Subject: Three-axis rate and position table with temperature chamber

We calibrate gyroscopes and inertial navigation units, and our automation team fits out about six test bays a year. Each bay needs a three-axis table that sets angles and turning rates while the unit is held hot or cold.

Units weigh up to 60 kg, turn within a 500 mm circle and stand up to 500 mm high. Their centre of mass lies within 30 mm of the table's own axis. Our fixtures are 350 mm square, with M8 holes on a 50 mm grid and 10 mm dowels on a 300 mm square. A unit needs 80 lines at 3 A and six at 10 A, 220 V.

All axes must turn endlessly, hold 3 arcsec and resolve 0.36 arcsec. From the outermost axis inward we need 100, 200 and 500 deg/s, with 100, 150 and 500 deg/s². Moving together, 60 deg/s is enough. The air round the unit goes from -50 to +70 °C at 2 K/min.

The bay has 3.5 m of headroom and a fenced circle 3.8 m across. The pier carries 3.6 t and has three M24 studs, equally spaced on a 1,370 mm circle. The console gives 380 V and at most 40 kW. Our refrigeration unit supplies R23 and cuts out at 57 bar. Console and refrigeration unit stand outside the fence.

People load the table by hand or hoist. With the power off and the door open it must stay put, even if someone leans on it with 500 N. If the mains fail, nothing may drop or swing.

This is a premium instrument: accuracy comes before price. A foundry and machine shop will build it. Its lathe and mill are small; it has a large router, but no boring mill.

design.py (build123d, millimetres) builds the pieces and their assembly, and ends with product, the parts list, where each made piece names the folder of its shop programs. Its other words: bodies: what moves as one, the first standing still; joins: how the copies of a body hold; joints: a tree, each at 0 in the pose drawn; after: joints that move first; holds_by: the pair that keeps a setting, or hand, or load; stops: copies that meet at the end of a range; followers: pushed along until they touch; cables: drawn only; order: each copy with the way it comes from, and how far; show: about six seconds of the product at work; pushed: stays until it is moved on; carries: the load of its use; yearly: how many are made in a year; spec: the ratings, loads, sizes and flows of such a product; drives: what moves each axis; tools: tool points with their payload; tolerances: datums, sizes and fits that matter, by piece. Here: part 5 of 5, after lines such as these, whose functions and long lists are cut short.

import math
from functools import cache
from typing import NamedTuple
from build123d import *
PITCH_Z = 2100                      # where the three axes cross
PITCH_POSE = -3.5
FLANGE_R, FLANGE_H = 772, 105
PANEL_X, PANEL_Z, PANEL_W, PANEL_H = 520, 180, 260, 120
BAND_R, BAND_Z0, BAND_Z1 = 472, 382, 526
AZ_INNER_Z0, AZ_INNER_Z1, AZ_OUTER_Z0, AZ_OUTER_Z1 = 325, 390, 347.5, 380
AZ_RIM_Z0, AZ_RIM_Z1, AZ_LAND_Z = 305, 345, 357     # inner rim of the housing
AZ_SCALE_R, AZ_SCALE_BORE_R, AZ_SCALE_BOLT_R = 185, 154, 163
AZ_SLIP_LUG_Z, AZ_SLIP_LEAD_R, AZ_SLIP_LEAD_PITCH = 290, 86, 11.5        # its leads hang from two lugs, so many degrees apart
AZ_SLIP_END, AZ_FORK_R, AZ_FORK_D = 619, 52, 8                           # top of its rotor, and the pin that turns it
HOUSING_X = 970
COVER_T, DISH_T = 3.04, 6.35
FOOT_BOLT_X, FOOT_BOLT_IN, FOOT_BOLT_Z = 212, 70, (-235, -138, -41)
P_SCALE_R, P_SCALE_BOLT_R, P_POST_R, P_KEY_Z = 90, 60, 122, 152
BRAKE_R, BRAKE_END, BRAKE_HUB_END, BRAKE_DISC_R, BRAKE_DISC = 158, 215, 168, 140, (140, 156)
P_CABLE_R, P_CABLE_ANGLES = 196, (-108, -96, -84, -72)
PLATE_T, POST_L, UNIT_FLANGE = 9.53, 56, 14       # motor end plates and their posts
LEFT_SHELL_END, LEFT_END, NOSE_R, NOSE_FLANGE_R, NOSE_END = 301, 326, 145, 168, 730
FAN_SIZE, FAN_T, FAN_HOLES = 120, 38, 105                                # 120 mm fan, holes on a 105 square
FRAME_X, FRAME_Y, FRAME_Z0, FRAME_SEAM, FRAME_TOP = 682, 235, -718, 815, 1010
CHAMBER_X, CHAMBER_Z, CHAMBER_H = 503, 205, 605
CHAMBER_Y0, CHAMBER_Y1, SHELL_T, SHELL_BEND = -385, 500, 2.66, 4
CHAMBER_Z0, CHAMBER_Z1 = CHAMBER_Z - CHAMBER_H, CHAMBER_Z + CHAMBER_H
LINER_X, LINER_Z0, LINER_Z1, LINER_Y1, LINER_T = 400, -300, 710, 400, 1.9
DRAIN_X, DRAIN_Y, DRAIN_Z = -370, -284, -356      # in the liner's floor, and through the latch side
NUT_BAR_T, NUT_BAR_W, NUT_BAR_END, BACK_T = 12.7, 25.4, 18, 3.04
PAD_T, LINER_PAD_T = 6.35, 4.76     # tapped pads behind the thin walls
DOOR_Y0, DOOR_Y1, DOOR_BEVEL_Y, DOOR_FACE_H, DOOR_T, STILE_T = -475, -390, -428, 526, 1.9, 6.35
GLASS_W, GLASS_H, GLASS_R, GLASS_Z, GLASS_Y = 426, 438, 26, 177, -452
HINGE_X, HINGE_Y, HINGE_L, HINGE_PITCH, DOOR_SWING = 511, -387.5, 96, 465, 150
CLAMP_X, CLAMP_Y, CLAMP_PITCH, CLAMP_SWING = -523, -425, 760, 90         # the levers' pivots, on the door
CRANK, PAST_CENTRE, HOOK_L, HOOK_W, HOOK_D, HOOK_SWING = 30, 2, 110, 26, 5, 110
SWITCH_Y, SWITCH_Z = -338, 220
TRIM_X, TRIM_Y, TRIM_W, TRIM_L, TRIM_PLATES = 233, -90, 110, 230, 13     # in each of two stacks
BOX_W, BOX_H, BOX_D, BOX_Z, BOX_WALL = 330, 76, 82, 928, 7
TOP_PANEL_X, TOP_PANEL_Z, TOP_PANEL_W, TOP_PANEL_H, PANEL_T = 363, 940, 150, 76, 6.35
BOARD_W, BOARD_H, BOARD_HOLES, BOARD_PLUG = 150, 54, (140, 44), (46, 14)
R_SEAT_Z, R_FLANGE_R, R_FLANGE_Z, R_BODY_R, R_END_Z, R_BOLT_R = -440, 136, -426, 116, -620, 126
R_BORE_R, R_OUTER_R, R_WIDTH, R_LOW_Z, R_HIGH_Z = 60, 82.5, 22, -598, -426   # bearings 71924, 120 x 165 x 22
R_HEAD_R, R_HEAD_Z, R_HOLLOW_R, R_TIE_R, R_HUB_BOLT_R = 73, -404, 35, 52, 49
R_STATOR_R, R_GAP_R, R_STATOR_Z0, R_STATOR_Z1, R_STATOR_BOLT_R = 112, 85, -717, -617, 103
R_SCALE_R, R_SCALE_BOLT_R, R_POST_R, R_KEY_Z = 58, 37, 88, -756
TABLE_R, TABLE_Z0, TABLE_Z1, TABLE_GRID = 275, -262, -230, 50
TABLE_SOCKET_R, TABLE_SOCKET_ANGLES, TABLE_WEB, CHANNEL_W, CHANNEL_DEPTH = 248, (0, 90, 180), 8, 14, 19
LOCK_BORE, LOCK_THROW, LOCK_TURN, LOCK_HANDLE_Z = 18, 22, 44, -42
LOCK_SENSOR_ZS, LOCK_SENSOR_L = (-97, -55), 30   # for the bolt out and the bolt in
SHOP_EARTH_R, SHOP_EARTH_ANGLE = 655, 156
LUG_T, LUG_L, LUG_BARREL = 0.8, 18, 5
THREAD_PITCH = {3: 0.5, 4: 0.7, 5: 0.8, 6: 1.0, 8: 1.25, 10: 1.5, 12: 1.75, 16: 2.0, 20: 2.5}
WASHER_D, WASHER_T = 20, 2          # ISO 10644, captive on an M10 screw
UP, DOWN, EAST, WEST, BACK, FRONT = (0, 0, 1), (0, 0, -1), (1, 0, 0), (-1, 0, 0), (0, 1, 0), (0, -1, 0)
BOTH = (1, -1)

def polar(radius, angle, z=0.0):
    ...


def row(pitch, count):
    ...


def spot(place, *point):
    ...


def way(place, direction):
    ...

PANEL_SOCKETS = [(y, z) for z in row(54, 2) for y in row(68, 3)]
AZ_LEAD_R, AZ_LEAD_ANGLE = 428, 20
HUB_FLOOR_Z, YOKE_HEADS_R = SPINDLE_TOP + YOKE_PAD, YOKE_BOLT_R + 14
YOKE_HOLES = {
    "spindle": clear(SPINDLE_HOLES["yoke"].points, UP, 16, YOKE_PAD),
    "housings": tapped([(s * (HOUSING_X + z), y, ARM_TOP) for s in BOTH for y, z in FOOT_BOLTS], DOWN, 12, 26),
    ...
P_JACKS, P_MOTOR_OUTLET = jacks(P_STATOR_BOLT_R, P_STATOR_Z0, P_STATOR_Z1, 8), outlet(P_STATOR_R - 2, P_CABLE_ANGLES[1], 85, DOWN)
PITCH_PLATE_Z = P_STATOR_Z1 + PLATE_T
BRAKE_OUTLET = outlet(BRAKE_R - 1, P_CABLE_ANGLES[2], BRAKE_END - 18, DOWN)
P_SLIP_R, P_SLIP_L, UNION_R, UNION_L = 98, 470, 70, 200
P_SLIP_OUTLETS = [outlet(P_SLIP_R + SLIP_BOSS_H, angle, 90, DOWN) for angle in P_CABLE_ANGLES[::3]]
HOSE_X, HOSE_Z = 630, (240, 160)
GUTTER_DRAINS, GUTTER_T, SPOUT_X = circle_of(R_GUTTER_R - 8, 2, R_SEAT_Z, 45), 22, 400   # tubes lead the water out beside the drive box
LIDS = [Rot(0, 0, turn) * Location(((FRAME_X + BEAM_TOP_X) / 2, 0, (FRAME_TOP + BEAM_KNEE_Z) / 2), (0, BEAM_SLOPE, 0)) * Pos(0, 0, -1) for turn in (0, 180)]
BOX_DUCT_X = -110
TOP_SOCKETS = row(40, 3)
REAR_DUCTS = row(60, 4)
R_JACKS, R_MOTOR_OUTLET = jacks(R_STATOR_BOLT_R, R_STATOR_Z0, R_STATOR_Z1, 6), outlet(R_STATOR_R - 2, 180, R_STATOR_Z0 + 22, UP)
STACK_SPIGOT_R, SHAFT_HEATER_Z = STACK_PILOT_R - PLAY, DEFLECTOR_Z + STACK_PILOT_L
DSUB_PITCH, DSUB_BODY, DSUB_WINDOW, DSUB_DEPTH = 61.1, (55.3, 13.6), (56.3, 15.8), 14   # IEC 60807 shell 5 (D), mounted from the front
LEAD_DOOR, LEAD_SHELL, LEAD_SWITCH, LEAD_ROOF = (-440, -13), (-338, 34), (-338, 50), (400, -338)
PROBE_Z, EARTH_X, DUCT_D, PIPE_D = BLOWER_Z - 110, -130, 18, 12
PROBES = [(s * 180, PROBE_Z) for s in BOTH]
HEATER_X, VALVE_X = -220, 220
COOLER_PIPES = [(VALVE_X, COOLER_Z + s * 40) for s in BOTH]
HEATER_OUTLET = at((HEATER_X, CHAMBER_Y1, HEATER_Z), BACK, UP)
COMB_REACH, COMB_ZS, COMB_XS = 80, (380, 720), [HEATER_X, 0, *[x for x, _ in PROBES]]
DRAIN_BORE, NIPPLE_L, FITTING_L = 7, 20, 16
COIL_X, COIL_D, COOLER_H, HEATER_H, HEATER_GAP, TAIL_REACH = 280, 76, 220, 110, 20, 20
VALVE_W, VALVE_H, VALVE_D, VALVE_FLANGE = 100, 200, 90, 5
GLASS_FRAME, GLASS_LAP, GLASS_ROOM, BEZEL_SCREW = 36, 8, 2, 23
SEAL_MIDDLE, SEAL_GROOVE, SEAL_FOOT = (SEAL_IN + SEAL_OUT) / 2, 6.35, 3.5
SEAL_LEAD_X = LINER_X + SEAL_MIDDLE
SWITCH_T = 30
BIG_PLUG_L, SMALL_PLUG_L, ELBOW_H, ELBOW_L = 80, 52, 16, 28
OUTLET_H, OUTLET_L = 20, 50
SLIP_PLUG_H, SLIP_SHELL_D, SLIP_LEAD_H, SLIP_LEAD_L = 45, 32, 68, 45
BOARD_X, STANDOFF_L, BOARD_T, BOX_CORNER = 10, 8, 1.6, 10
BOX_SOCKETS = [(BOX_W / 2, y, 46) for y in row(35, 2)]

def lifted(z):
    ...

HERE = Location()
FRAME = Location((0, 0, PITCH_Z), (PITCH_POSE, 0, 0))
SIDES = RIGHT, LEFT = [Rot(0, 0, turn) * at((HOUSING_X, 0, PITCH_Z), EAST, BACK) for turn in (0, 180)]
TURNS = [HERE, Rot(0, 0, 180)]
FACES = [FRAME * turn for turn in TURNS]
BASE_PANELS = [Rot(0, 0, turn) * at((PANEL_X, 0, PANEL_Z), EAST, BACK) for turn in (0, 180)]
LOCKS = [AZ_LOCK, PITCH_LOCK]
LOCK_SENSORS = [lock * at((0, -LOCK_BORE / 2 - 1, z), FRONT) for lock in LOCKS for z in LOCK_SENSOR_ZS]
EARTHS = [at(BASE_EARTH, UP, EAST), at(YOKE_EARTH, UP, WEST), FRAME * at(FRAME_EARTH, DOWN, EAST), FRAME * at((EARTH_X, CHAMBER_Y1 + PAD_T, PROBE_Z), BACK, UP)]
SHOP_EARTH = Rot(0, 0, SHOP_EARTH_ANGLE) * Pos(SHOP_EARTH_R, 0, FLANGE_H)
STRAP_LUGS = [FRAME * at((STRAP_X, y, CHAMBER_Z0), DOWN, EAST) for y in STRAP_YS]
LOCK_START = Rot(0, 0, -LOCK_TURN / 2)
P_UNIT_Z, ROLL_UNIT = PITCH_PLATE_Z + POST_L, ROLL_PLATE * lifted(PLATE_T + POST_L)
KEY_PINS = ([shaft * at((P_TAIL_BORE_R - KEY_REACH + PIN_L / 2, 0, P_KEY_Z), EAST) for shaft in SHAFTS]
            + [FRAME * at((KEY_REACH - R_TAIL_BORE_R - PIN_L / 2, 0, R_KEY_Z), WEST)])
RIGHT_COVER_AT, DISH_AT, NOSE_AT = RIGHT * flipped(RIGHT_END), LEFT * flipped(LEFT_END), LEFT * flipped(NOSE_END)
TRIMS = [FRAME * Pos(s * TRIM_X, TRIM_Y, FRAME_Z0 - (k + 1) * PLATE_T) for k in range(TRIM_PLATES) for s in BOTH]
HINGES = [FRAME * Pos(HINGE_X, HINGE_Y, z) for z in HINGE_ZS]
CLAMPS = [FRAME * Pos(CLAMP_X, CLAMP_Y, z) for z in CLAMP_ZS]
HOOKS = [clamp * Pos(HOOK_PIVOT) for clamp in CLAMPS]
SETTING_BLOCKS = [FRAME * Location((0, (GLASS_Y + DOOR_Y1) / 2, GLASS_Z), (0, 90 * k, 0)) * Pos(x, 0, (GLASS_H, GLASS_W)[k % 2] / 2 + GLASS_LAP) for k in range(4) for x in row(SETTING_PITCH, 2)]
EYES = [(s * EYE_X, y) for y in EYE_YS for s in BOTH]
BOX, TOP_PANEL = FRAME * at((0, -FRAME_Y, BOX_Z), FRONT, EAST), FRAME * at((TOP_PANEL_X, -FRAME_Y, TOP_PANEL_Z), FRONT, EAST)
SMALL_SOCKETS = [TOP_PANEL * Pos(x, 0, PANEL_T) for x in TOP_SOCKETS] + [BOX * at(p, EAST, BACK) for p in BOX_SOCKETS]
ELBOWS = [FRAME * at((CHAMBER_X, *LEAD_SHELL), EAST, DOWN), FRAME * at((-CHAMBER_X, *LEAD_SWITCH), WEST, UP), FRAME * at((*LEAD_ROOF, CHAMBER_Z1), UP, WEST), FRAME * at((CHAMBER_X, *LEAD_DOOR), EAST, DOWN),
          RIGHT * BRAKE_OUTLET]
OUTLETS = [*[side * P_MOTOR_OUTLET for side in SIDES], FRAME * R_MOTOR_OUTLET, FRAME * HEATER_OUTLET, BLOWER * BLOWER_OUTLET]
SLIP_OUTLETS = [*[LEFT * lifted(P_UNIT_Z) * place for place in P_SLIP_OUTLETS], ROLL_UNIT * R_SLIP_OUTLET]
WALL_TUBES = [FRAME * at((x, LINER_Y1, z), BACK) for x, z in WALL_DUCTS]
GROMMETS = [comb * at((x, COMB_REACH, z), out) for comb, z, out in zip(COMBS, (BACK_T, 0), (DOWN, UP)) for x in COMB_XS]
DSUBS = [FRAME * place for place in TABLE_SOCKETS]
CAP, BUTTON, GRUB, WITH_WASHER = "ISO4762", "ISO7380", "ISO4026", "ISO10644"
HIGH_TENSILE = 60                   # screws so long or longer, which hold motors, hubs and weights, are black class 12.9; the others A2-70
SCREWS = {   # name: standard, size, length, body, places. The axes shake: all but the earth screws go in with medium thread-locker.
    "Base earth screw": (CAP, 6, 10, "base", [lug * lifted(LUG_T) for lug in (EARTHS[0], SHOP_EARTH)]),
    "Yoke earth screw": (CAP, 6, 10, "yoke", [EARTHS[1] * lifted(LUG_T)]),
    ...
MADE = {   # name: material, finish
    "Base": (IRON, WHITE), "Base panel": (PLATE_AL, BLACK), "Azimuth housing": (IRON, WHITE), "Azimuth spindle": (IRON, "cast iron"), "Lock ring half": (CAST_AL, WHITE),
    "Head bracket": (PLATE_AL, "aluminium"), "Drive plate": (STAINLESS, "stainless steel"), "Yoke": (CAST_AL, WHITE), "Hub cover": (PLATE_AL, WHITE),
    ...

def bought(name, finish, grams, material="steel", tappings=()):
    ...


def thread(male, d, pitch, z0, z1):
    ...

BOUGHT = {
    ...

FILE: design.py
    **{name: bought(f"socket cap screw M{size} x {length} A2-70 with a captive washer, ISO 10644", "stainless steel", round(16 + 0.5 * length), "stainless steel",
                    [thread(True, size, THREAD_PITCH[size], 0, WASHER_T - length)]) for name, (standard, size, length, *_) in SCREWS.items() if standard == WITH_WASHER},
    "Standoff": bought("hexagon spacer M3 x 8, male and female", "brass", 2, "brass", [thread(True, 3, 0.5, 0, -6), thread(False, 3, 0.5, STANDOFF_L, STANDOFF_L - 6)])}


def copies(name, *numbers):
    return [f"{name}-{n}" for n in numbers]


def one(*names):
    return [f"{name}-1" for name in names]


def upto(count, *names):
    return [f"{name}-{n + 1}" for name in names for n in range(count)]


def screws_of(body):
    return [copy for name, (*_, own, places) in SCREWS.items() if own == body for copy in upto(len(places), name)]


def point(place, *p):
    return [round(v, 4) for v in spot(place, *p)]


def heading(place, direction):
    return [round(v, 6) for v in way(place, direction)]


# ---------------------------------------------------------------- order of assembly
def put(names, place=HERE, direction=UP, travel=100):
    return {"put": [names] if isinstance(names, str) else names, "from": heading(place, direction), "travel": travel}


def brought(names, place, *moves):
    """Put in by several straight moves, given from its place outward."""
    return {"put": [names] if isinstance(names, str) else names, "path": [heading(place, move) for move in moves]}


def group(name, first, *steps):
    return {"group": name, "steps": [{"put": [first]}, *flat(steps)]}


def flat(steps):
    return [step for item in steps for step in (item if isinstance(item, list) else [item])]


def fasten(name, part=slice(None), extra=10, then=None):
    """One step for each direction that these screws come from."""
    _, _, length, _, places = SCREWS[name]
    sets = {}
    for n, place in list(enumerate(places, 1))[part]:
        sets.setdefault(tuple(round(v, 4) for v in way(place, UP)), (place, []))[1].append(f"{name}-{n}")
    if then:
        return [brought(names, HERE, Vector(way(place, UP)) * (length + extra), then) for place, names in sets.values()]
    return [put(names, place, UP, length + extra) for place, names in sets.values()]


def half(name, k):
    count = len(SCREWS[name][4]) // 2
    return slice(k * count, (k + 1) * count)


def lock_steps(k):
    n, lock = k + 1, LOCKS[k]
    return [group(f"bolt {n}", f"Lock bolt-{n}", put(f"Friction ring-{n}", lock, DOWN, 30)),
            group(f"lock {n}", f"Lock body-{n}", put(f"@bolt {n}", lock, DOWN, 130), put(f"Lock handle-{n}", lock * LOCK_START, BACK, 30), put(copies("Lock sensor", 2 * n - 1, 2 * n), lock, FRONT, 15)),
            put(f"@lock {n}", lock, BACK, 60), *fasten("Lock screw", half("Lock screw", k))]


def bearing(axis, n):
    return [f"{axis} outer race-{n}", f"{axis} inner race-{n}"]


def trunnion_steps(k):
    n, side = k + 1, SIDES[k]
    pair = [bearing("Pitch", 2 * k + i) for i in (1, 2)]
    stack = ["Bearing shim-1", *pair, "Bearing shim-2"] if side is RIGHT else pair
    return flat([put(f"Flange plate-{n}", side, UP, 20), put(f"Stub shaft-{n}", side, UP, 40), fasten("Shaft screw", half("Shaft screw", k), 240), put(copies("Drive pin", 2 * k + 1, 2 * k + 2), side, UP, 30),
                 group(f"pedestal {n}", f"Pitch housing-{n}", [put(names, side, UP, 110) for names in stack], put(f"Pitch cap-{n}", side, UP, 50), fasten("Pitch cap screw", half("Pitch cap screw", k), 30)),
                 put(f"@pedestal {n}", side, UP, 260), group(f"hub {n}", f"Pitch hub-{n}", put(f"Key pin-{n}", KEY_PINS[k], UP, 110)), put(f"@hub {n}", side, UP, 60), fasten("Pitch hub screw", half("Pitch hub screw", k), 160)])


def pitch_motor_steps(k):
    n, side = k + 1, SIDES[k]
    return flat([put(f"Pitch rotor-{n}", side, UP, 170), fasten("Pitch rotor screw", half("Pitch rotor screw", k), 70), put(f"Pitch stator-{n}", side, UP, 180),
                 put(copies("Plate pin", 2 * n - 1, 2 * n), side, UP, 70)])


def connect(*numbers, then):
    """Screws angled connectors in."""
    return [brought(f"Lead connector-{n}", HERE, way(OUTLETS[n - 1], (0, 0, 15)), then) for n in numbers]


def connect_slip_ring(name, k, then):
    return brought(f"{name} connector-1", HERE, way(SLIP_OUTLETS[k], (0, 0, 15)), then)


def foot_screw_steps():
    """Each goes in from the side, under the barrel."""
    return [brought(f"Foot screw-{n + 1}", HERE, (0, 0, 52), (0, math.copysign(80, p[1]), 0) if abs(p[1]) > FOOT_BOLT_IN else (math.copysign(80, p[0]), 0, 0))
            for n, p in enumerate(YOKE_HOLES["housings"].points)]


def through_door(names, rise):
    return brought(names, FRAME, (0, 0, rise), (0, -800, 0))


DOOR_WAY = way(FRAME, (0, -800, 0))
GROMMETS_IN = {"Cable comb-1": upto(4, "Grommet"), "Cable comb-2": copies("Grommet", 5, 6, 7, 8)}
ORDER = flat([   # each casting gets its cables while its windows are still open
    {"put": ["Base-1"]},
    put(copies("Earth lug", 1, 7), travel=210), fasten("Base earth screw", extra=200),
    put(one("Azimuth slip ring case", "Azimuth slip ring shaft"), travel=200), fasten("Slip ring screw", extra=540),
    [put(f"Base panel-{k + 1}", panel, UP, 300) for k, panel in enumerate(BASE_PANELS)], fasten("Panel screw", extra=260),
    put(upto(6, "Base socket"), HERE, EAST, 270), put(copies("Base socket", 7, 8, 9, 10) + upto(2, "Coolant nipple"), HERE, WEST, 270),
    group("spindle", "Azimuth spindle-1", put("Azimuth rotor-1", HERE, DOWN, 200), fasten("Azimuth rotor screw", extra=90)),
    [group(f"azimuth head {n}", f"Head bracket-{n}", put(f"Read head-{n}", travel=20), fasten("Azimuth head screw", half("Azimuth head screw", n - 1))) for n in (1, 2)],
    group("azimuth", "Azimuth housing-1", put(bearing("Azimuth", 1), travel=70), fasten("Outer race screw", extra=20), put("@spindle"), fasten("Inner race screw", extra=40),
          put("Azimuth scale-1", HERE, DOWN, 40), fasten("Azimuth scale screw", extra=30), [put(f"@azimuth head {n}", HERE, DOWN, 40) for n in (1, 2)], fasten("Bracket screw"),
          put("Azimuth stator-1", travel=250), put(upto(2, "Lock ring half"), travel=110), fasten("Stator tie screw", extra=50)),
    put("@azimuth", travel=360), fasten("Bolt ring screw", extra=320), put("Drive plate-1", travel=20), fasten("Drive plate screw", extra=20),
    put("Yoke-1", travel=40), fasten("Yoke screw", extra=360),
    put("Earth lug-2", travel=1120), fasten("Yoke earth screw", extra=1120), put("Hub cover-1", travel=800), fasten("Hatch screw", extra=800),
    put("Port cap-1", HERE, EAST, 30), put("Port vent-1", HERE, WEST, 30), lock_steps(0), put(upto(4, "Dowel"), travel=30), put(upto(2, "Foot plate"), travel=30),
    group("roll hub", "Roll hub-1", put("Key pin-3", KEY_PINS[2], UP, 70)),
    group("roll cartridge", "Roll housing-1", put(bearing("Roll", 1), FRAME, UP, 180), put(one("Outer spacer", "Inner spacer"), FRAME, UP, 160), put(bearing("Roll", 2), FRAME, UP, 30),
          put("Roll cap-1", FRAME, UP, 20), fasten("Roll cap screw"), put("Roll spindle-1", FRAME, UP, 190), put(copies("Drive pin", 5, 6), FRAME, DOWN, 50),
          put("@roll hub", FRAME, DOWN, 40), fasten("Roll hub screw", extra=130),
          put("Roll rotor-1", FRAME, DOWN, 140), fasten("Roll rotor screw", extra=70), put("Roll stator-1", FRAME, DOWN, 160), put(copies("Plate pin", 5, 6), FRAME, DOWN, 70),
          put("Roll end plate-1", FRAME, DOWN, 60), fasten("Roll stator screw", extra=50),
          put("Roll scale-1", FRAME, DOWN, 50), fasten("Roll scale screw", extra=40), put(copies("Read head", 5, 6), FRAME, DOWN, 50), fasten("Roll head screw", extra=30), put(copies("Post", 5, 6, 7, 8), FRAME, DOWN, 60),
          put(one("Roll slip ring case", "Roll slip ring shaft"), FRAME, DOWN, 70), fasten("Roll post screw", extra=170)),
    group("drive box", "Drive box-1", [put(f"Drive box wall-{k + 1}", face, FRONT, 20) for k, face in enumerate(FACES)]),
    group("back", "Chamber back-1", put(one("Blower pad", "Valve pad"), FRAME, FRONT, 20), put(upto(2, "Cable comb") + one("Probe pad"), FRAME, BACK, 20)),
    group("liner", "Liner-1", put("Liner side-1", FRAME, EAST, 120), put("Liner side-2", FRAME, WEST, 120), put(upto(2, "Liner pad"), FRAME, BACK, 20), put("Drain nipple-1", FRAME, DOWN, 20),
          put(upto(len(WALL_TUBES), "Wall tube"), FRAME, BACK, 20), put("Blower seal-1", FRAME, BACK, 110)),
    group("chamber", "Hinge side shell-1", put("Latch side shell-1", FRAME, WEST, 30),
          [put(f"{name} nut bar-{k + 1}", FACES[k // 2], FRONT, 250) for name in ("Side", "End") for k in range(4)], put(upto(2, "Eye pad"), FRAME, FRONT, 80), put(copies("Eye pad", 3, 4), FRAME, BACK, 80),
          put(upto(3, "Hinge pad") + upto(2, "Clamp pad") + one("Switch pad", "Earth pad"), FRAME, FRONT, 80), put("Chamber front-1", FRAME, FRONT, 20), put("@back", FRAME, BACK, 30),
          through_door("Floor sleeve-1", 40), put("@liner", FRAME, FRONT, 900), put("Chamber breaker-1", FRAME, FRONT, 20), fasten("Breaker screw"),
          {"put": ["Chamber insulation-1"], "in_place": "poured"}, put(upto(2, "Pour plug"), FRAME, BACK, 120),
          put(GROMMETS_IN["Cable comb-1"], FRAME, DOWN, 30), put(GROMMETS_IN["Cable comb-2"], FRAME, UP, 30),
          put(one("Cooler", "Heater"), FRAME, FRONT, 920), fasten("Coil screw", extra=790), put("Blower motor-1", FRAME, BACK, 240), fasten("Blower screw", extra=110), put("Blower wheel-1", FRAME, FRONT, 790),
          put(one("Air sensor", "Thermostat"), FRAME, BACK, 280), put("Earth lug-4", FRAME, BACK, 110), fasten("Frame earth screw", slice(1, 2), 110),
          put("Expansion unit-1", FRAME, BACK, 120), fasten("Valve screw", extra=110), put(copies("Lead connector", 4, 5), FRAME, BACK, 130),
          put("Baffle-1", FRAME, FRONT, 800), fasten("Baffle screw", extra=790), put(upto(len(EYES), "Lifting eye"), FRAME, UP, 30)),
    group("gimbal", "Frame-1", put(upto(2, "Drain fitting"), FRAME, DOWN, 290), put(upto(2, "Chamber rest"), FRAME, UP, 1250), put("@roll cartridge", FRAME, UP, 1800), fasten("Cartridge screw", extra=1260),
          connect(3, then=way(FRAME, (0, 0, -330))), connect_slip_ring("Test line", 2, way(FRAME, (-100, 0, 0))), put("@chamber", FRAME, UP, 1250),
          put(copies("Dowel", 5, 6), FRAME, UP, 70), put("Top beam-1", FRAME, UP, 70), fasten("Beam screw", extra=180),
          [put(f"Well lid-{k + 1}", FRAME * lid, UP, 60) for k, lid in enumerate(LIDS)], fasten("Well screw", extra=60),
          [put(f"Side strip-{k + 1}", FACES[k // 2], FRONT, 390) for k in range(4)],
          [step for k, face in enumerate(FACES) for step in (brought(f"End strip-{2 * k + 1}", face, (0, -8, 0), (0, 0, 220)), put(f"End strip-{2 * k + 2}", face, FRONT, 390))],
          fasten("Frame strip screw"), fasten("Chamber strip screw"),
          put(upto(2, "Cleat"), FRAME, DOWN, 250), fasten("Cleat screw", extra=240),
          [put(copies("Trim plate", 2 * k + 1, 2 * k + 2), FRAME, DOWN, 260) for k in range(TRIM_PLATES)], fasten("Trim screw", extra=150),
          put("Earth lug-3", FRAME, DOWN, 260), fasten("Frame earth screw", slice(1), 250),
          put("@drive box", FRAME, DOWN, 260), fasten("Tray screw", extra=270), fasten("Tray wall screw"), put(upto(2, "Balance weight"), FRAME, DOWN, 270), fasten("Weight screw", extra=180),
          trunnion_steps(0), trunnion_steps(1)),
    put("@gimbal", travel=700), foot_screw_steps(), fasten("Blanking screw"),
    pitch_motor_steps(0), put(one("Brake case", "Brake hub"), RIGHT, UP, 70), fasten("Pitch stator screw", half("Pitch stator screw", 0), 100), fasten("Brake screw", extra=60),
    put(one("Union case", "Union shaft"), RIGHT, UP, 100), fasten("Union screw", extra=200), put("Elbow connector-5", ELBOWS[4], UP, 20), connect(1, then=way(RIGHT, (0, 0, 400))),
    pitch_motor_steps(1), put("Pitch end plate-1", LEFT, UP, 60), fasten("Pitch stator screw", half("Pitch stator screw", 1), 50),
    put("Pitch scale-1", LEFT, UP, 50), fasten("Pitch scale screw", extra=40), put(copies("Read head", 3, 4), LEFT, UP, 50), fasten("Pitch head screw", extra=30), put(upto(4, "Post"), LEFT, UP, 60),
    put(one("Pitch slip ring case", "Pitch slip ring shaft"), LEFT, UP, 70), fasten("Pitch post screw"), connect(2, then=way(LEFT, (0, 0, 650))),
    [connect_slip_ring(name, k, way(LEFT, (0, 0, 650))) for k, name in enumerate(("Signal", "Power"))],
    put("Right cover-1", RIGHT, UP, 440),
    group("left cover", "Left cover dish-1", put("Left cover half-1", LEFT, BACK, 240), put("Left cover half-2", LEFT, FRONT, 240), fasten("Seam screw")),
    put("@left cover", LEFT, UP, 690), fasten("Cover screw"),
    group("nose", "Slip ring cover-1", put("Cover fan-1", NOSE_AT, UP, 420), put("Fan guard-1", NOSE_AT, DOWN, 20), fasten("Fan screw")),
    put("@nose", LEFT, UP, 350), fasten("Nose screw", extra=420),
    put("Lock eye-1", FRAME, FRONT, 150), fasten("Lock eye screw", extra=130), lock_steps(1),
    put(upto(2, "Hose gland", "Power gland", "Sensor gland"), FRAME, BACK, 400), put(one("Door switch") + upto(2, "Keeper") + ["Drain fitting-3"], FRAME, WEST, 40), fasten("Switch screw"), fasten("Keeper screw"),
    group("deflector", "Deflector-1", put(["Stack pin-2", "Shaft heater-1"], FRAME, UP, 30)),
    group("extension", "Extension-1", put("Stack pin-3", FRAME, DOWN, 30), put("Stack pin-4", FRAME, UP, 30)),
    through_door("Stack pin-1", 130), through_door("@deflector", 130), through_door("Ceramic ring-1", 110), through_door("@extension", 90), fasten("Extension screw", extra=100, then=DOOR_WAY),
    through_door("Seal plate-1", 50), fasten("Seal screw", extra=50, then=DOOR_WAY), through_door("Shaft seal-1", 50),
    group("table", "Table-1", put(upto(2, "Signal socket") + one("Power socket"), FRAME, UP, 20), put(upto(2 * len(DSUBS), "Jack post"), FRAME, UP, 20)),
    through_door("@table", 20), fasten("Table screw", extra=30, then=DOOR_WAY), through_door("Table gasket-1", 30), through_door("Table cover-1", 30), fasten("Table cover screw", extra=20, then=DOOR_WAY),
    put("Top panel-1", FRAME, FRONT, 220), fasten("Top panel screw", extra=200), put("Junction box-1", FRAME, FRONT, 220), fasten("Box screw", extra=200), put(upto(4, "Standoff"), FRAME, FRONT, 220),
    put("Interlock board-1", FRAME, FRONT, 220), fasten("Board screw", extra=200), put("Junction box lid-1", FRAME, FRONT, 140), fasten("Box lid screw", extra=130),
    [brought(f"Top {name}-{k + 1}", HERE, way(place, (0, 0, 20)), way(FRAME, (0, -230, 0))) for name in ("socket", "plug") for k, place in enumerate(SMALL_SOCKETS)],
    group("door", "Door face-1", put("Hinge stile-1", FRAME, EAST, 20), put("Latch stile-1", FRAME, WEST, 20), put("Door rail-1", FRAME, UP, 100), put("Door rail-2", FRAME, DOWN, 100),
          put("Earth pad-2", FRAME, BACK, 50), put("Window frame-1", FRAME, BACK, 100), put("Door breaker-1", FRAME, BACK, 20), put("Door liner-1", FRAME, BACK, 20),
          {"put": ["Door insulation-1"], "in_place": "poured"}, put(upto(len(SETTING_BLOCKS), "Setting block"), FRAME, BACK, 80),
          put("Window-1", FRAME, BACK, 80), put("Window gasket-1", FRAME, BACK, 20), put("Window bezel-1", FRAME, BACK, 20), fasten("Bezel screw"),
          put("Door seal-1", FRAME, BACK, 20), put("Switch tongue-1", FRAME, WEST, 20), fasten("Clamp screw", slice(-2, None))),
    put("@door", FRAME, FRONT, 120), [put([f"Hinge post-{n}", f"Hinge leaf-{n}"], FRAME, EAST, 40) for n in (1, 2, 3)], fasten("Hinge screw"), fasten("Leaf screw"),
    through_door(copies("Earth lug", 5, 6), -20), fasten("Frame earth screw", slice(2, 3), then=DOOR_WAY), fasten("Door earth screw", then=DOOR_WAY),
    [brought([f"Clamp {part}-{n}" for part in ("base", "lever", "hook")], FRAME, (0, 2, 0), (-50, 0, 0)) for n in (1, 2)], fasten("Clamp screw", slice(-2), 30),
    [put(f"Elbow connector-{k + 1}", place, UP, 20) for k, place in enumerate(ELBOWS[:4])],
    put(upto(6, "Base plug"), HERE, EAST, 260), put(copies("Base plug", 7, 8, 9, 10) + upto(2, "Coolant coupling"), HERE, WEST, 260)])

# ---------------------------------------------------------------- cables: all but the outer leads
# The console (380 V three-phase, 40 kW) and the refrigeration unit stand apart. The stop button, the gate of the fence and the door switch each go by two
# pulse-tested channels to the console's monitored safety relay. It brakes the axes, then cuts the drives, the heater and the table's 220 V, and lets the pitch brake in.
# Without mains the pitch brake goes in by its springs, and drop-out contactors short the azimuth and roll motors through resistors.
# The door stays locked until the axes stand and both stow bolts are sensed in; the drives stay off until both are sensed out. Each rail has its breaker in the console.
# The pitch slip ring's 3 A and data ways go by its signal connector and its 25 A ways by its power connector; all ways of the roll slip ring go by the test line connector.
# Inside the castings the cables are tied every 200; the ties are left out
#   rail             source                      feeds                          by way of
#   560 V, 24 A peak azimuth amplifier           azimuth motor, thermistors     right panel, plug 6
#   560 V, 2 x 11 A  pitch amplifier             both pitch motors, thermistors right panel, plug 1; azimuth slip ring; yoke arms
#   560 V, 7 A peak  roll amplifier              roll motor, thermistors        right panel, plug 2; both outer slip rings; left leg
#   24 V, 4 A        safe brake output           pitch brake, to release it     right panel, plug 1; azimuth slip ring; right arm
#   5 V, 2 A         controller, BiSS inputs     both azimuth read heads        right panel, plug 5
#                                                pitch and roll read heads      right panel, plug 4; slip rings
#   230 V, 13 A      contactor, then solid-state air heater                     right panel, plug 3; both outer slip rings; top beam
#                    relay
#   230 V, 1 A       a contactor of its own      blower, in heating and cooling as the heater, which has no current unless the blower runs
#   24 V, 5 A        control supply              interlock board, cover fan,    left panel, plug 4; slip rings; top panel; junction box
#                                                window, seal and shaft heaters
#   24 V, 0.5 A      safety relay                door switch, to unlock it      as the 24 V rail
#   inputs           safety relay                door switch, channels A and B  interlock board, each on tracks of its own, then as the 24 V rail
#                                                all four lock sensors          left panel, plug 4; azimuth slip ring
#                    heater contactor's coil     thermostat                     interlock board, then as the 24 V rail
#                    controller, 4 to 20 mA      air sensor                     likewise
#   earth            the shop's earth bar        base                           a fixed 6 mm2 wire to the screw on the floor flange
#                    console's earth bar         motors, heater and its liner,  the first contact to make in each of plugs 1, 2, 3 and 6; two ways of each slip ring;
#                                                base, yoke, frame and chamber  a screw on each body
#                                                door                           strap under the lower hinge
#                                                table                          seventh contact and shell of the power socket
#   80 x 3 A         test rack                   the unit under test            left panel, plugs 1 to 3; all three slip rings; table sockets
#   220 V, 6 x 10 A  test rack, by a contactor   the unit under test            right panel, plug 3; then as the signals
#   R23, 47 bar      cascade unit, which cuts    expansion unit: liquid in,     left panel, couplings; both unions; right arm and leg;
#                    out at 57 bar               gas out, both at room heat     couplings, hoses, valve and coil are rated 64 bar, like the unions
def cable(body, d, place, *points, ends_on=None):
    """Runs straight from point to point, and bends at four diameters where there is room."""
    points = [Vector(spot(place, *p)) for p in points]
    legs = [b - a for a, b in zip(points, points[1:])]
    backs = [0, *[4 * d * math.tan(math.radians(a.get_angle(b)) / 2) for a, b in zip(legs, legs[1:])], 0]
    room = [min(1, (leg.length - 1) / (backs[k] + backs[k + 1] + 1e-9)) for k, leg in enumerate(legs)]
    backs = [back * min(room[max(k - 1, 0):k + 1]) for k, back in enumerate(backs)]
    through = []
    for k, leg in enumerate(legs):
        along = leg.normalized()
        for p in (points[k] + along * backs[k], points[k + 1] - along * backs[k + 1])[k > 0 and backs[k] < 0.01:]:
            through.append([ends_on if ends_on and k >= len(legs) / 2 else body, [round(v, 2) for v in p], [round(v, 4) for v in along]])
    return {"d": d, "finish": "black rubber", "through": through}


TRUNK, POWER, LEAD, WIRE = 16, 12, 8, 5             # diameters
HEAD_BACK, HEAD_MIDDLE, SOCKET_BACK, ON_BOARD = 17.3, 9, PANEL_T - 10, BOX_WALL + STANDOFF_L + BOARD_T + 3


def plugged(place, straight, length=OUTLET_L, height=OUTLET_H):
    """The last straight of a lead, into an angled connector."""
    return [spot(place, length + back, 0, height) for back in (straight, 0)]


def base_cables():
    back, plug_end = PANEL_X + SOCKET_BACK, PANEL_X + PANEL_T + BIG_PLUG_L
    for side, turn in enumerate(TURNS):
        for n, (y, z) in enumerate(PANEL_SOCKETS, 1):
            z, layer = PANEL_Z + z, 20 * (z > 0)
            yield cable("base", TRUNK + 2, turn, (plug_end, y, z), (plug_end + 30, y, z), (FLANGE_R + 10 + layer, y * 0.45, FLANGE_H + 22 + layer), (FLANGE_R + 50 + layer, y * 0.4, 10))
            if (side, n) == (0, 6):
                hole = polar(AZ_LEAD_R, AZ_LEAD_ANGLE)[:2]
                yield cable("base", POWER + 2, turn, (back, y, z), (455, y, z), (*hole, z), (*hole, BAND_Z0))
            elif (side, n) == (0, 5):
                x, low, head = AZ_SCALE_R + HEAD_MIDDLE, 262, AZ_RIM_Z0 + 7
                for s in BOTH:
                    yield cable("base", WIRE, turn, (back, s * 4, z), (400, s * 4, z), (330, s * 4, low), *[(t * x, s * 110, low) for t in BOTH if t >= s], (s * x, s * 110, head), (s * x, s * 18, head))
            else:
                angle = row(AZ_SLIP_LEAD_PITCH, 6)[2 * ((n - 1) % 3) + (n > 3)]
                yield cable("base", TRUNK, turn, (back, y, z), (300, y, z), polar(2 * AZ_SLIP_LEAD_R, angle, z), *[polar(AZ_SLIP_LEAD_R, angle, h) for h in (z, AZ_SLIP_LUG_Z)])


def up_the_arm(side, lane, d, *onward, aside=0):
    """From the azimuth slip ring through arm, pedestal and one of the housing's four ducts; the rest of the way is given on the housing."""
    x, y, _ = polar(30, 45 * lane - 67.5)
    across, down, _ = polar(P_CABLE_R, P_CABLE_ANGLES[lane])
    arm_x, deck = HOUSING_X + FOOT_BOLT_Z[1], 800
    return cable("yoke", d, TURNS[side], (x, y + aside, AZ_SLIP_END), (x, y + aside, deck), (arm_x, across + aside, deck), *[spot(RIGHT, *p) for p in ((across + aside, down, FOOT_BOLT_Z[1]), *onward)])


def yoke_cables():
    def duct(lane, z, radius=P_CABLE_R):
        return polar(radius, P_CABLE_ANGLES[lane], z)
    for side in (0, 1):
        yield up_the_arm(side, 1, POWER, duct(1, 0), plugged(P_MOTOR_OUTLET, 0)[-1])
    for lane, z, socket_at in zip((0, 3), (BRAKE_END + 80, BRAKE_END + 150), P_SLIP_OUTLETS):
        yield up_the_arm(0, lane, TRUNK, duct(lane, z), duct(lane, z, UNION_R))
        yield up_the_arm(1, lane, TRUNK, duct(lane, PITCH_PLATE_Z), *plugged(lifted(P_UNIT_Z) * socket_at, 25, SLIP_LEAD_L, SLIP_LEAD_H))
    yield up_the_arm(0, 2, WIRE, duct(2, PITCH_PLATE_Z + 4), *plugged(BRAKE_OUTLET, 18, ELBOW_L, ELBOW_H))
    head, (x, y, _) = PITCH_PLATE_Z + HEAD_MIDDLE, duct(2, 0)
    for s in BOTH:
        way_round = (x + s * 5.5, y), (x + s * 5.5, -140), (s * 115, -115), (s * 150, -40), (s * 150, 0), (s * (P_SCALE_R + HEAD_BACK), 0)
        yield up_the_arm(1, 2, WIRE, *[(*p, head) for p in way_round], aside=s * 5.5)
    tails = [[spot(sensor, 0, 0, LOCK_SENSOR_L + back) for back in (60, 0)] for sensor in LOCK_SENSORS]
    for y, tail in zip((-5, -12), tails[:2]):
        yield cable("yoke", 4, HERE, (0, y, AZ_SLIP_END), (0, y, tail[0][2]), tail[1])
    for y, z, tail in zip((12, 5), (850, 865), tails[2:]):
        yield cable("yoke", 4, HERE, (0, y, AZ_SLIP_END), (0, y, z), (*tail[0][:2], z), *tail)
    fan = NOSE_END - COVER_T - FAN_T / 2
    yield up_the_arm(1, 2, WIRE, duct(2, 220), (0, -120, 290), (0, -120, fan), (12, -FAN_SIZE / 2, fan))

def frame_cables():
    shaft, leg, bundle = HOUSING_X + PITCH_PLATE_Z, 596, 21
    beam, gap, head = R_SEAT_Z - 120, -143, R_STATOR_Z0 - PLATE_T - HEAD_MIDDLE
    on_frame = FRAME.inverse()

    def from_slip_ring(d, y, z, *onward):
        return cable("frame", d, FRAME, (-shaft, y, z), (-leg, y, z), *onward)
    yield from_slip_ring(TRUNK, -bundle, -12, (-leg, -30, beam), (gap, -30, beam), (gap, -30, head), *plugged(on_frame * SLIP_OUTLETS[2], 25, SLIP_LEAD_L, SLIP_LEAD_H))
    yield from_slip_ring(POWER, 0, -24, (-leg, 0, beam), *plugged(R_MOTOR_OUTLET, beam - R_STATOR_Z0 - 22 - OUTLET_L))
    yield from_slip_ring(WIRE, bundle - 3, -14, (-leg, bundle - 3, beam), (gap, bundle - 3, beam), (gap, bundle - 3, head), (-100, 0, head), (-R_SCALE_R - HEAD_BACK, 0, head))
    way_round = [(x, y, head - 10) for x, y in ((gap, bundle + 3), (-60, 105), (60, 105), (115, 45))]
    yield from_slip_ring(WIRE, bundle + 3, -14, (-leg, bundle + 3, beam), (gap, bundle + 3, beam), *way_round, (115, 0, head), (R_SCALE_R + HEAD_BACK, 0, head))
    sockets, panel_back = [TOP_PANEL_X + x for x in TOP_SOCKETS], -FRAME_Y - SOCKET_BACK
    yield from_slip_ring(LEAD, -bundle, 12, (-leg, -bundle, TOP_PANEL_Z + 15), (sockets[0], -bundle, TOP_PANEL_Z + 15), (sockets[0], -150, TOP_PANEL_Z), (sockets[0], panel_back, TOP_PANEL_Z))
    yield cable("frame", WIRE, FRAME, *[(x, y, TOP_PANEL_Z) for x, y in ((sockets[1], panel_back), (sockets[1], -170), (sockets[2], -170), (sockets[2], panel_back))])

    rear = CHAMBER_Y1 + COMB_REACH

    def over_the_roof(k, x):
        return (REAR_DUCTS[k], FRAME_Y + 100, BOX_Z), (x, rear, CHAMBER_Z1 + 30)
    heater = from_slip_ring(POWER, bundle, 12, (-leg, bundle, BOX_Z), (REAR_DUCTS[0], 60, BOX_Z), *over_the_roof(0, HEATER_X), (HEATER_X, rear, COMB_ZS[0] - 30), *plugged(HEATER_OUTLET, 30))
    yield {**heater, "finish": "black silicone"}
    yield {**cable("frame", LEAD, HERE, spot(OUTLETS[3], 0, 0, -8), spot(OUTLETS[3], 0, 0, -BACK_T - TAIL_REACH)), "finish": "black silicone"}
    yield from_slip_ring(LEAD, 0, 24, (-leg, 0, BOX_Z - 20), (REAR_DUCTS[2], 0, BOX_Z - 20), (REAR_DUCTS[2], 120, BOX_Z), *over_the_roof(2, 0), (0, rear, COMB_ZS[1] - 40), *plugged(on_frame * OUTLETS[4], 40))
    for s, k, (x, z) in zip(BOTH, (3, 1), PROBES):
        start = [spot(on_frame * BOX, *p) for p in ((BOARD_X - BOARD_PLUG[0], s * BOARD_PLUG[1], ON_BOARD), (BOARD_X - BOARD_PLUG[0], s * BOARD_PLUG[1], 50), (BOX_DUCT_X, s * 6, 50), (BOX_DUCT_X, s * 6, -80))]
        yield cable("frame", 4, FRAME, *start, (REAR_DUCTS[k], -70, BOX_Z), *over_the_roof(k, x), (x, rear, z), (x, CHAMBER_Y1 + PAD_T + 44, z))
    valve_y, valve_side = CHAMBER_Y1 + 55, VALVE_X + VALVE_W / 2
    for s, z, (_, port) in zip(BOTH, HOSE_Z, COOLER_PIPES):
        y = -s * bundle
        yield cable("frame", TRUNK, FRAME, (shaft, y, 0), (leg, y, 0), (leg, y, z), (HOSE_X, 150, z), (HOSE_X, FRAME_Y + 65, z), (CHAMBER_X + 27, 400, z), (CHAMBER_X + 27, valve_y, z),
                    (valve_side + 100, valve_y, port), (valve_side, valve_y, port))


def drain_tubes():
    def tube(d, *points):
        return {**cable("frame", d, FRAME, *points), "finish": "clear silicone"}
    for x, y, z in GUTTER_DRAINS:
        spout = math.copysign(SPOUT_X, x)
        yield tube(8, (x, y, z - GUTTER_T - FITTING_L), (x, y, z - 80), (spout, y, z - 160), (spout, y, FRAME_Z0))
    yield tube(10, (DRAIN_X, DRAIN_Y, LINER_Z0 - LINER_T - NIPPLE_L), (DRAIN_X, DRAIN_Y, DRAIN_Z), (7 - CHAMBER_X, DRAIN_Y, DRAIN_Z))


def door_cables():
    plug_y, box_x = -FRAME_Y - PANEL_T - SMALL_PLUG_L, BOX_W / 2 + SMALL_PLUG_L
    sockets = [TOP_PANEL_X + x for x in TOP_SOCKETS]
    for x, reach, sag, (_, rise, out) in zip(sockets, (62, 95), (0, 45), BOX_SOCKETS[::-1]):
        y, z = -FRAME_Y - out, BOX_Z + rise
        yield cable("frame", LEAD, FRAME, (x, plug_y, TOP_PANEL_Z), (x, plug_y - reach, TOP_PANEL_Z), (box_x + 55, plug_y - reach + 12, z - sag), (box_x + 25, y, z), (box_x, y, z))
        yield cable("frame", WIRE, BOX, (BOX_W / 2 - 10, rise, out), *[(BOARD_X + BOARD_PLUG[0], math.copysign(BOARD_PLUG[1], rise), z) for z in (out, ON_BOARD)])
    roof_x, roof_y = LEAD_ROOF
    yield cable("frame", WIRE, FRAME, (sockets[2], plug_y, TOP_PANEL_Z), (sockets[2], roof_y, TOP_PANEL_Z), (roof_x - 70, roof_y, CHAMBER_Z1 + 60), (roof_x - 70, roof_y, CHAMBER_Z1 + ELBOW_H), (roof_x - ELBOW_L, roof_y, CHAMBER_Z1 + ELBOW_H))
    wall, ceiling, run = CHAMBER_X - 10, CHAMBER_Z1 - 12, -305
    for s, (y, z) in zip(BOTH, (LEAD_SHELL, LEAD_SWITCH)):
        yield cable("frame", 4, FRAME, (roof_x + s * 3, roof_y, CHAMBER_Z1 - 9), (roof_x + s * 25, run, ceiling), (s * wall, run, ceiling), (s * wall, run, z + 50), (s * (wall + 1), y, z))
    outside = CHAMBER_X + ELBOW_H
    yield cable("frame", WIRE, FRAME, (-outside, LEAD_SWITCH[0], LEAD_SWITCH[1] + ELBOW_L), (-CHAMBER_X - SWITCH_T / 2, SWITCH_Y, SWITCH_Z - 86))
    loop = LEAD_DOOR[1] - 95
    yield cable("frame", WIRE, FRAME, (outside, LEAD_SHELL[0], LEAD_SHELL[1] - ELBOW_L), (outside, LEAD_SHELL[0], loop + 50), (outside + 10, HINGE_Y + 12, loop), (outside + 10, HINGE_Y - 22, loop),
                (outside, LEAD_DOOR[0], loop + 35), (outside, LEAD_DOOR[0], LEAD_DOOR[1] - ELBOW_L), ends_on="door")
    y, z = LEAD_DOOR
    yield cable("door", 3, FRAME, (CHAMBER_X - 7, y - 1, z), (GLASS_W / 2 + GLASS_LAP, y - 1, z))
    yield cable("door", 3, FRAME, (CHAMBER_X - 7, y + 2, z), (SEAL_LEAD_X, y + 2, z), (SEAL_LEAD_X, DOOR_Y1 - SEAL_FOOT + 0.5, z))


def table_cables():
    shaft, channel = R_STATOR_Z0 - PLATE_T, TABLE_Z1 - DSUB_DEPTH - 5
    for angle in TABLE_SOCKET_ANGLES:
        yield cable("table", 10, FRAME, polar(8, angle, shaft), polar(8, angle, channel), polar(TABLE_SOCKET_R, angle, channel))
    over, heater_r = SHAFT_HEATER_Z + 15, R_HOLLOW_R + 2
    yield cable("table", 3, FRAME, (0, -12, shaft), (0, -12, over), (0, -heater_r, over), (0, -heater_r, SHAFT_HEATER_Z + 3))


def earth_wires():
    def tail(place, lug):
        return [spot(place.inverse() * lug, LUG_L + back, 0, LUG_BARREL / 2 + 0.2) for back in (35, 0)]

    def wire(body, place, lug, *points, ends_on=None):
        return {**cable(body, 4, place, *points, *tail(place, lug), ends_on=ends_on), "finish": "#9db520 plastic"}
    y, z = PANEL_SOCKETS[2]
    yield wire("base", HERE, EARTHS[0], (PANEL_X + SOCKET_BACK, y + 10, PANEL_Z + z), (480, y + 10, PANEL_Z + z))
    yield wire("base", Rot(0, 0, SHOP_EARTH_ANGLE), SHOP_EARTH, (FLANGE_R + 40, 0, 3), (FLANGE_R + 15, 0, FLANGE_H + 8))
    yield wire("yoke", HERE, EARTHS[1], (12, 0, AZ_SLIP_END), (12, 0, HUB_FLOOR_Z + 3))
    yield wire("frame", FRAME, EARTHS[2], (-HOUSING_X - PITCH_PLATE_Z, 9, 0), (-596, 9, 0), (-596, 9, R_SEAT_Z - 120), (-152, 9, R_SEAT_Z - 120), (-152, 9, FRAME_Z0 - 30), (-152, 80, FRAME_Z0 - 30))
    yield wire("frame", FRAME, EARTHS[3], (HEATER_X + 6, CHAMBER_Y1 + COMB_REACH, PROBE_Z + 150), (EARTH_X, CHAMBER_Y1 + 40, PROBE_Z + 100))
    yield wire("frame", FRAME, STRAP_LUGS[1], *tail(FRAME, STRAP_LUGS[0])[::-1], *[(HINGE_X + 4, HINGE_Y + y, CHAMBER_Z0 - 14) for y in (14, -10)], ends_on="door")


CABLES = [*base_cables(), *yoke_cables(), *frame_cables(), *door_cables(), *table_cables(), *earth_wires(), *drain_tubes()]


CLAMP_SIDES = list(zip((1, 2), ("lower", "upper"), CLAMPS, HOOKS))
LOCKED, UNLOCKED = ({"azimuth lock": turn, "pitch lock": turn} for turn in (LOCK_TURN, 0))
CLAMPED, EASED, UNCLAMPED = ({f"{name} {part}": angle for _, name, *_ in CLAMP_SIDES for part, angle in zip(("clamp", "hook"), angles)} for angles in ((0, 0), (50, 38), (CLAMP_SWING, HOOK_SWING)))
SHELLS, STILES = one("Hinge side shell", "Latch side shell"), one("Hinge stile", "Latch stile")

product = {
    "name": "Three-axis rate and position table with temperature chamber",
    "yearly": 6,
    "pieces": {**{name: {"folder": name.lower().replace(" ", "_"), "material": material, "finish": finish} for name, (material, finish) in MADE.items()}, **BOUGHT,
               **{name: {"bought": f"{standard} M{size}x{length}", "finish": "stainless steel" if length < HIGH_TENSILE else "blackened steel"} for name, (standard, size, length, *_) in SCREWS.items() if name not in BOUGHT}},
    "bodies": {
        "base": ["Base-1"],
        "yoke": [*one("Yoke", "Azimuth spindle", "Azimuth inner race", "Azimuth rotor", "Azimuth scale", "Azimuth slip ring shaft", "Drive plate", "Hub cover", "Port cap", "Port vent", "Union case", "Brake case",
                      "Pitch end plate", "Pitch slip ring case", "Right cover", "Left cover dish", "Slip ring cover", "Cover fan", "Fan guard"), *copies("Read head", 3, 4), "Earth lug-2", "Elbow connector-5",
                 *upto(4, "Pitch outer race", "Dowel", "Post", "Plate pin", "Lock sensor"), *one("Signal connector", "Power connector"),
                 *upto(2, "Lead connector", "Lock body", "Foot plate", "Bearing shim", "Pitch housing", "Pitch cap", "Pitch stator", "Left cover half"), *screws_of("yoke")],
        "frame": [*one("Frame", "Top beam", "Lock eye", "Pitch scale", "Brake hub", "Union shaft", "Pitch slip ring shaft", "Drive box", "Roll housing", "Outer spacer", "Roll cap", "Roll stator", "Roll end plate",
                       "Roll slip ring case", "Chamber front", "Chamber breaker", "Chamber back", "Liner", "Floor sleeve", "Seal plate", "Switch pad", "Blower pad", "Probe pad", "Valve pad", "Earth pad",
                       "Chamber insulation", "Baffle", "Cooler", "Expansion unit", "Heater", "Blower motor", "Blower seal", "Blower wheel", "Air sensor", "Thermostat", "Drain nipple", "Door switch", "Top panel",
                       "Junction box", "Junction box lid", "Interlock board"), *SHELLS, *[f"{name}-{n}" for name in ("Read head", "Dowel", "Plate pin") for n in (5, 6)],
                  *copies("Post", 5, 6, 7, 8), *copies("Lead connector", 3, 4, 5), "Test line connector-1", *upto(3, "Hinge post", "Hinge pad", "Elbow connector", "Drain fitting"), *upto(5, "Top socket", "Top plug"),
                  *upto(2, "Flange plate", "Stub shaft", "Pitch hub", "Key pin", "Pitch rotor", "Well lid", "Drive box wall", "Cleat", "Balance weight", "Roll outer race", "Chamber rest", "Keeper", "Liner side",
                        "Hose gland", "Power gland", "Sensor gland", "Clamp pad", "Liner pad", "Cable comb", "Pour plug"), *upto(len(GROMMETS), "Grommet"), *upto(len(WALL_TUBES), "Wall tube"),
                  *copies("Earth lug", 3, 4, 5), *upto(4, "Pitch inner race", "Drive pin", "Side nut bar", "End nut bar", "Side strip", "End strip", "Standoff", "Lifting eye", "Eye pad"),
                  *upto(len(TRIMS), "Trim plate"), *screws_of("frame")],
        "table": [*one("Table", "Roll spindle", "Inner spacer", "Roll hub", "Roll rotor", "Roll scale", "Roll slip ring shaft", "Deflector", "Shaft heater", "Ceramic ring", "Extension", "Table gasket",
                       "Table cover", "Power socket", "Shaft seal"), *copies("Drive pin", 5, 6), "Key pin-3", *upto(2, "Roll inner race", "Signal socket"), *upto(4, "Stack pin"), *upto(2 * len(DSUBS), "Jack post"),
                  *screws_of("table")],
        "door": [*one("Door face", "Door breaker", "Door liner", "Window frame", "Window", "Window gasket", "Window bezel", "Door insulation", "Door seal", "Switch tongue"), *STILES, "Elbow connector-4",
                 "Earth lug-6", "Earth pad-2", *upto(2, "Door rail", "Clamp base"), *upto(3, "Hinge leaf"), *upto(len(SETTING_BLOCKS), "Setting block"), *screws_of("door")],
        **{f"{name} {body}": [f"Clamp {part}-{n}"] for n, name, *_ in CLAMP_SIDES for body, part in (("lever", "lever"), ("U-bolt", "hook"))},
        "azimuth bolt": one("Lock bolt", "Lock handle", "Friction ring"), "pitch bolt": ["Lock bolt-2", "Lock handle-2", "Friction ring-2"]},
    # each hub is screwed to its shaft on the bench, both drive pins' holes are reamed through the two at once, and they stay a pair; the programs ream each in a jig
    "tolerances": {"together": [["Stub shaft", "Pitch hub"], ["Roll spindle", "Roll hub"]]},
    "joins": [   # all welds are TIG, with 309L where stainless meets plain steel; the pedestals' dowel holes are reamed in pairs once the axes are lined up, here in a jig
        ["Port cap-1", "Yoke-1", "press"], ["Port vent-1", "Yoke-1", "press"], ["Shaft heater-1", "Deflector-1", "glue"],
        # dowels and drive, plate and key pins also get retaining compound in the piece that holds them, for nothing stands behind them
        *[[dowel, "Yoke-1", "press"] for dowel in upto(4, "Dowel")], *[[dowel, "Frame-1", "press"] for dowel in copies("Dowel", 5, 6)],
        *[[pin, shaft, "press"] for shaft, numbers in (("Stub shaft-1", (1, 2)), ("Stub shaft-2", (3, 4)), ("Roll spindle-1", (5, 6))) for pin in copies("Drive pin", *numbers)],
        *[[pin, stator, "press"] for stator, numbers in (("Pitch stator-1", (1, 2)), ("Pitch stator-2", (3, 4)), ("Roll stator-1", (5, 6))) for pin in copies("Plate pin", *numbers)],
        *[[pin, hub, "press"] for pin, hub in zip(upto(3, "Key pin"), upto(2, "Pitch hub") + one("Roll hub"))],
        *[[pin, seat, "press"] for pin, seat in zip(upto(4, "Stack pin"), one("Roll spindle", "Deflector", "Extension", "Extension"))],
        ["Shaft seal-1", "Extension-1", "press"], ["Blower seal-1", "Wall tube-1", "press"], *[[bung, "Chamber back-1", "press"] for bung in upto(2, "Pour plug")],
        *[[ring_in, sheet, "press"] for sheet, grommets in GROMMETS_IN.items() for ring_in in grommets],
        *[[plate, wall, "weld"] for wall, plates in (("Hinge side shell-1", upto(3, "Hinge pad") + one("Earth pad") + copies("Eye pad", 1, 3) + copies("Side nut bar", 1, 4)),
                                                    ("Latch side shell-1", upto(2, "Clamp pad") + one("Switch pad", "Hinge side shell") + copies("Eye pad", 2, 4) + copies("Side nut bar", 2, 3)),
                                                    ("Liner-1", upto(2, "Liner pad", "Liner side") + one("Drain nipple")),
                                                    ("Chamber back-1", one("Blower pad", "Probe pad", "Valve pad") + upto(2, "Cable comb")),
                                                    ("Door rail-2", ["Earth pad-2"]), ("Drive box-1", upto(2, "Drive box wall")), ("Door face-1", upto(2, "Door rail"))) for plate in plates],
        *[[other, side, "weld"] for other in upto(4, "End nut bar") + one("Chamber front", "Chamber back") for side in SHELLS],
        *[[side, other, "weld"] for side in STILES for other in one("Door face") + upto(2, "Door rail")],
        *[[bar, "Frame-1", "glue"] for bar in upto(2, "Chamber rest")], *[["Floor sleeve-1", other, "glue"] for other in ["Liner-1", *SHELLS]],
        *[[wall, "Chamber breaker-1", "glue"] for wall in one("Liner") + upto(2, "Liner side")], ["Chamber insulation-1", "Liner-1", "glue"],
        *[[duct, wall, "glue"] for duct in upto(len(WALL_TUBES), "Wall tube") for wall in one("Liner", "Chamber insulation")],
        *[["Door breaker-1", other, "glue"] for other in STILES + upto(2, "Door rail") + one("Door liner")], ["Door seal-1", "Door breaker-1", "press"],
        *[["Window frame-1", other, "glue"] for other in one("Door face", "Door liner", "Door insulation") + upto(len(SETTING_BLOCKS), "Setting block")]],
    "joints": [
        {"name": "azimuth", "type": "hinge", "on": "base", "moves": "yoke", "at": [0, 0, AZ_INNER_Z1], "axis": [0, 0, 1]},
        {"name": "pitch", "type": "hinge", "on": "yoke", "moves": "frame", "at": [0, 0, PITCH_Z], "axis": [1, 0, 0]},
        {"name": "roll", "type": "hinge", "on": "frame", "moves": "table", "at": point(FRAME, 0, 0, R_HIGH_Z), "axis": heading(FRAME, UP)},
        # the switch lets the door go only with the frame upright and both bolts in; the hinges' friction then keeps it where it is left
        {"name": "door", "type": "hinge", "on": "frame", "moves": "door", "at": point(HINGES[1], 0, 0, 0), "axis": heading(FRAME, UP), "range": [0, DOOR_SWING],
         "after": {"pitch": -PITCH_POSE, **LOCKED, **UNCLAMPED}, "holds_by": ["Hinge post-2", "Hinge leaf-2"]},
        *[{"name": f"{name} clamp", "type": "hinge", "on": "door", "moves": f"{name} lever", "at": point(place, 0, 0, 0), "axis": heading(FRAME, DOWN), "range": [0, CLAMP_SWING],
           "holds_by": [f"Clamp hook-{n}", f"Keeper-{n}"]} for n, name, place, _ in CLAMP_SIDES],
        *[{"name": f"{name} hook", "type": "hinge", "on": f"{name} lever", "moves": f"{name} U-bolt", "at": point(place, 0, 0, 0), "axis": heading(FRAME, UP), "range": [0, HOOK_SWING + 20]}
          for _, name, _, place in CLAMP_SIDES],
        *[{"name": f"{name} lock", "type": "screw", "on": "yoke", "moves": f"{name} bolt", "at": point(place, 0, 0, 0), "axis": heading(place, UP), "pitch": LOCK_THROW * 360 / LOCK_TURN,
           "range": [0, LOCK_TURN], "holds_by": [f"Friction ring-{n}", f"Lock body-{n}"], **after}
          for n, name, place, after in zip((1, 2), ("azimuth", "pitch"), LOCKS, ({}, {"after": {"pitch": -PITCH_POSE}}))]],
    "followers": [{"joint": f"{name} hook", "between": [f"Clamp hook-{n}", f"Keeper-{n}"], "pushed": True} for n, name, *_ in CLAMP_SIDES],
    "stops": [{"joint": f"{name} lock", "at": end, "between": [f"Lock handle-{n}", f"Lock body-{n}"]} for n, name in ((1, "azimuth"), (2, "pitch")) for end in (0, LOCK_TURN)]
    + [{"joint": f"{name} clamp", "at": 0, "between": [f"Clamp lever-{n}", f"Clamp base-{n}"]} for n, name, *_ in CLAMP_SIDES]
    + [{"joint": "door", "at": DOOR_SWING, "between": ["Hinge leaf-2", "Hinge post-2"]}],
    "drives": [   # loaded, the axes turn 1200, 340 and 3 kg m2 at 100, 150 and 500 deg/s2: 2100, 890 and 26 N m
        {"joint": "azimuth", "by": one("Azimuth stator", "Azimuth rotor"), "rated": 1000, "peak": 2600, "speed": 100, "brake": False},
        # the brake's 600 N m hold the open door's 290 and the payload's 135 together
        {"joint": "pitch", "by": one("Pitch stator", "Pitch rotor"), "rated": 400, "peak": 1300, "speed": 200, "brake": True},
        {"joint": "roll", "by": one("Roll stator", "Roll rotor"), "rated": 45, "peak": 100, "speed": 500, "brake": False}],
    "tools": [{"on": "Table-1", "at": point(FRAME, 0, 0, TABLE_Z1), "payload_kg": 60}],
    "carries": [{"on": ["Table-1"], "newtons": 590}],
    "cables": CABLES,
    "order": ORDER,
    "show": [{"move": move, "seconds": seconds} for move, seconds in (
        ({"pitch": -PITCH_POSE}, 0.2), (LOCKED, 0.2), (EASED, 0.2), (UNCLAMPED, 0.2), ({"door": 100}, 0.7), ({"door": 0}, 0.7), (EASED, 0.2), (CLAMPED, 0.2), (UNLOCKED, 0.2),
        ({"azimuth": 45, "pitch": -45, "roll": 90}, 0.8), ({"azimuth": 360, "pitch": 360, "roll": 720}, 3.4))],
    "spec": {"grams": 3000000, "size": [None, None, 3110], "volts": 380, "watts": 40000, "hot": {"Heater-1": 180}},
}
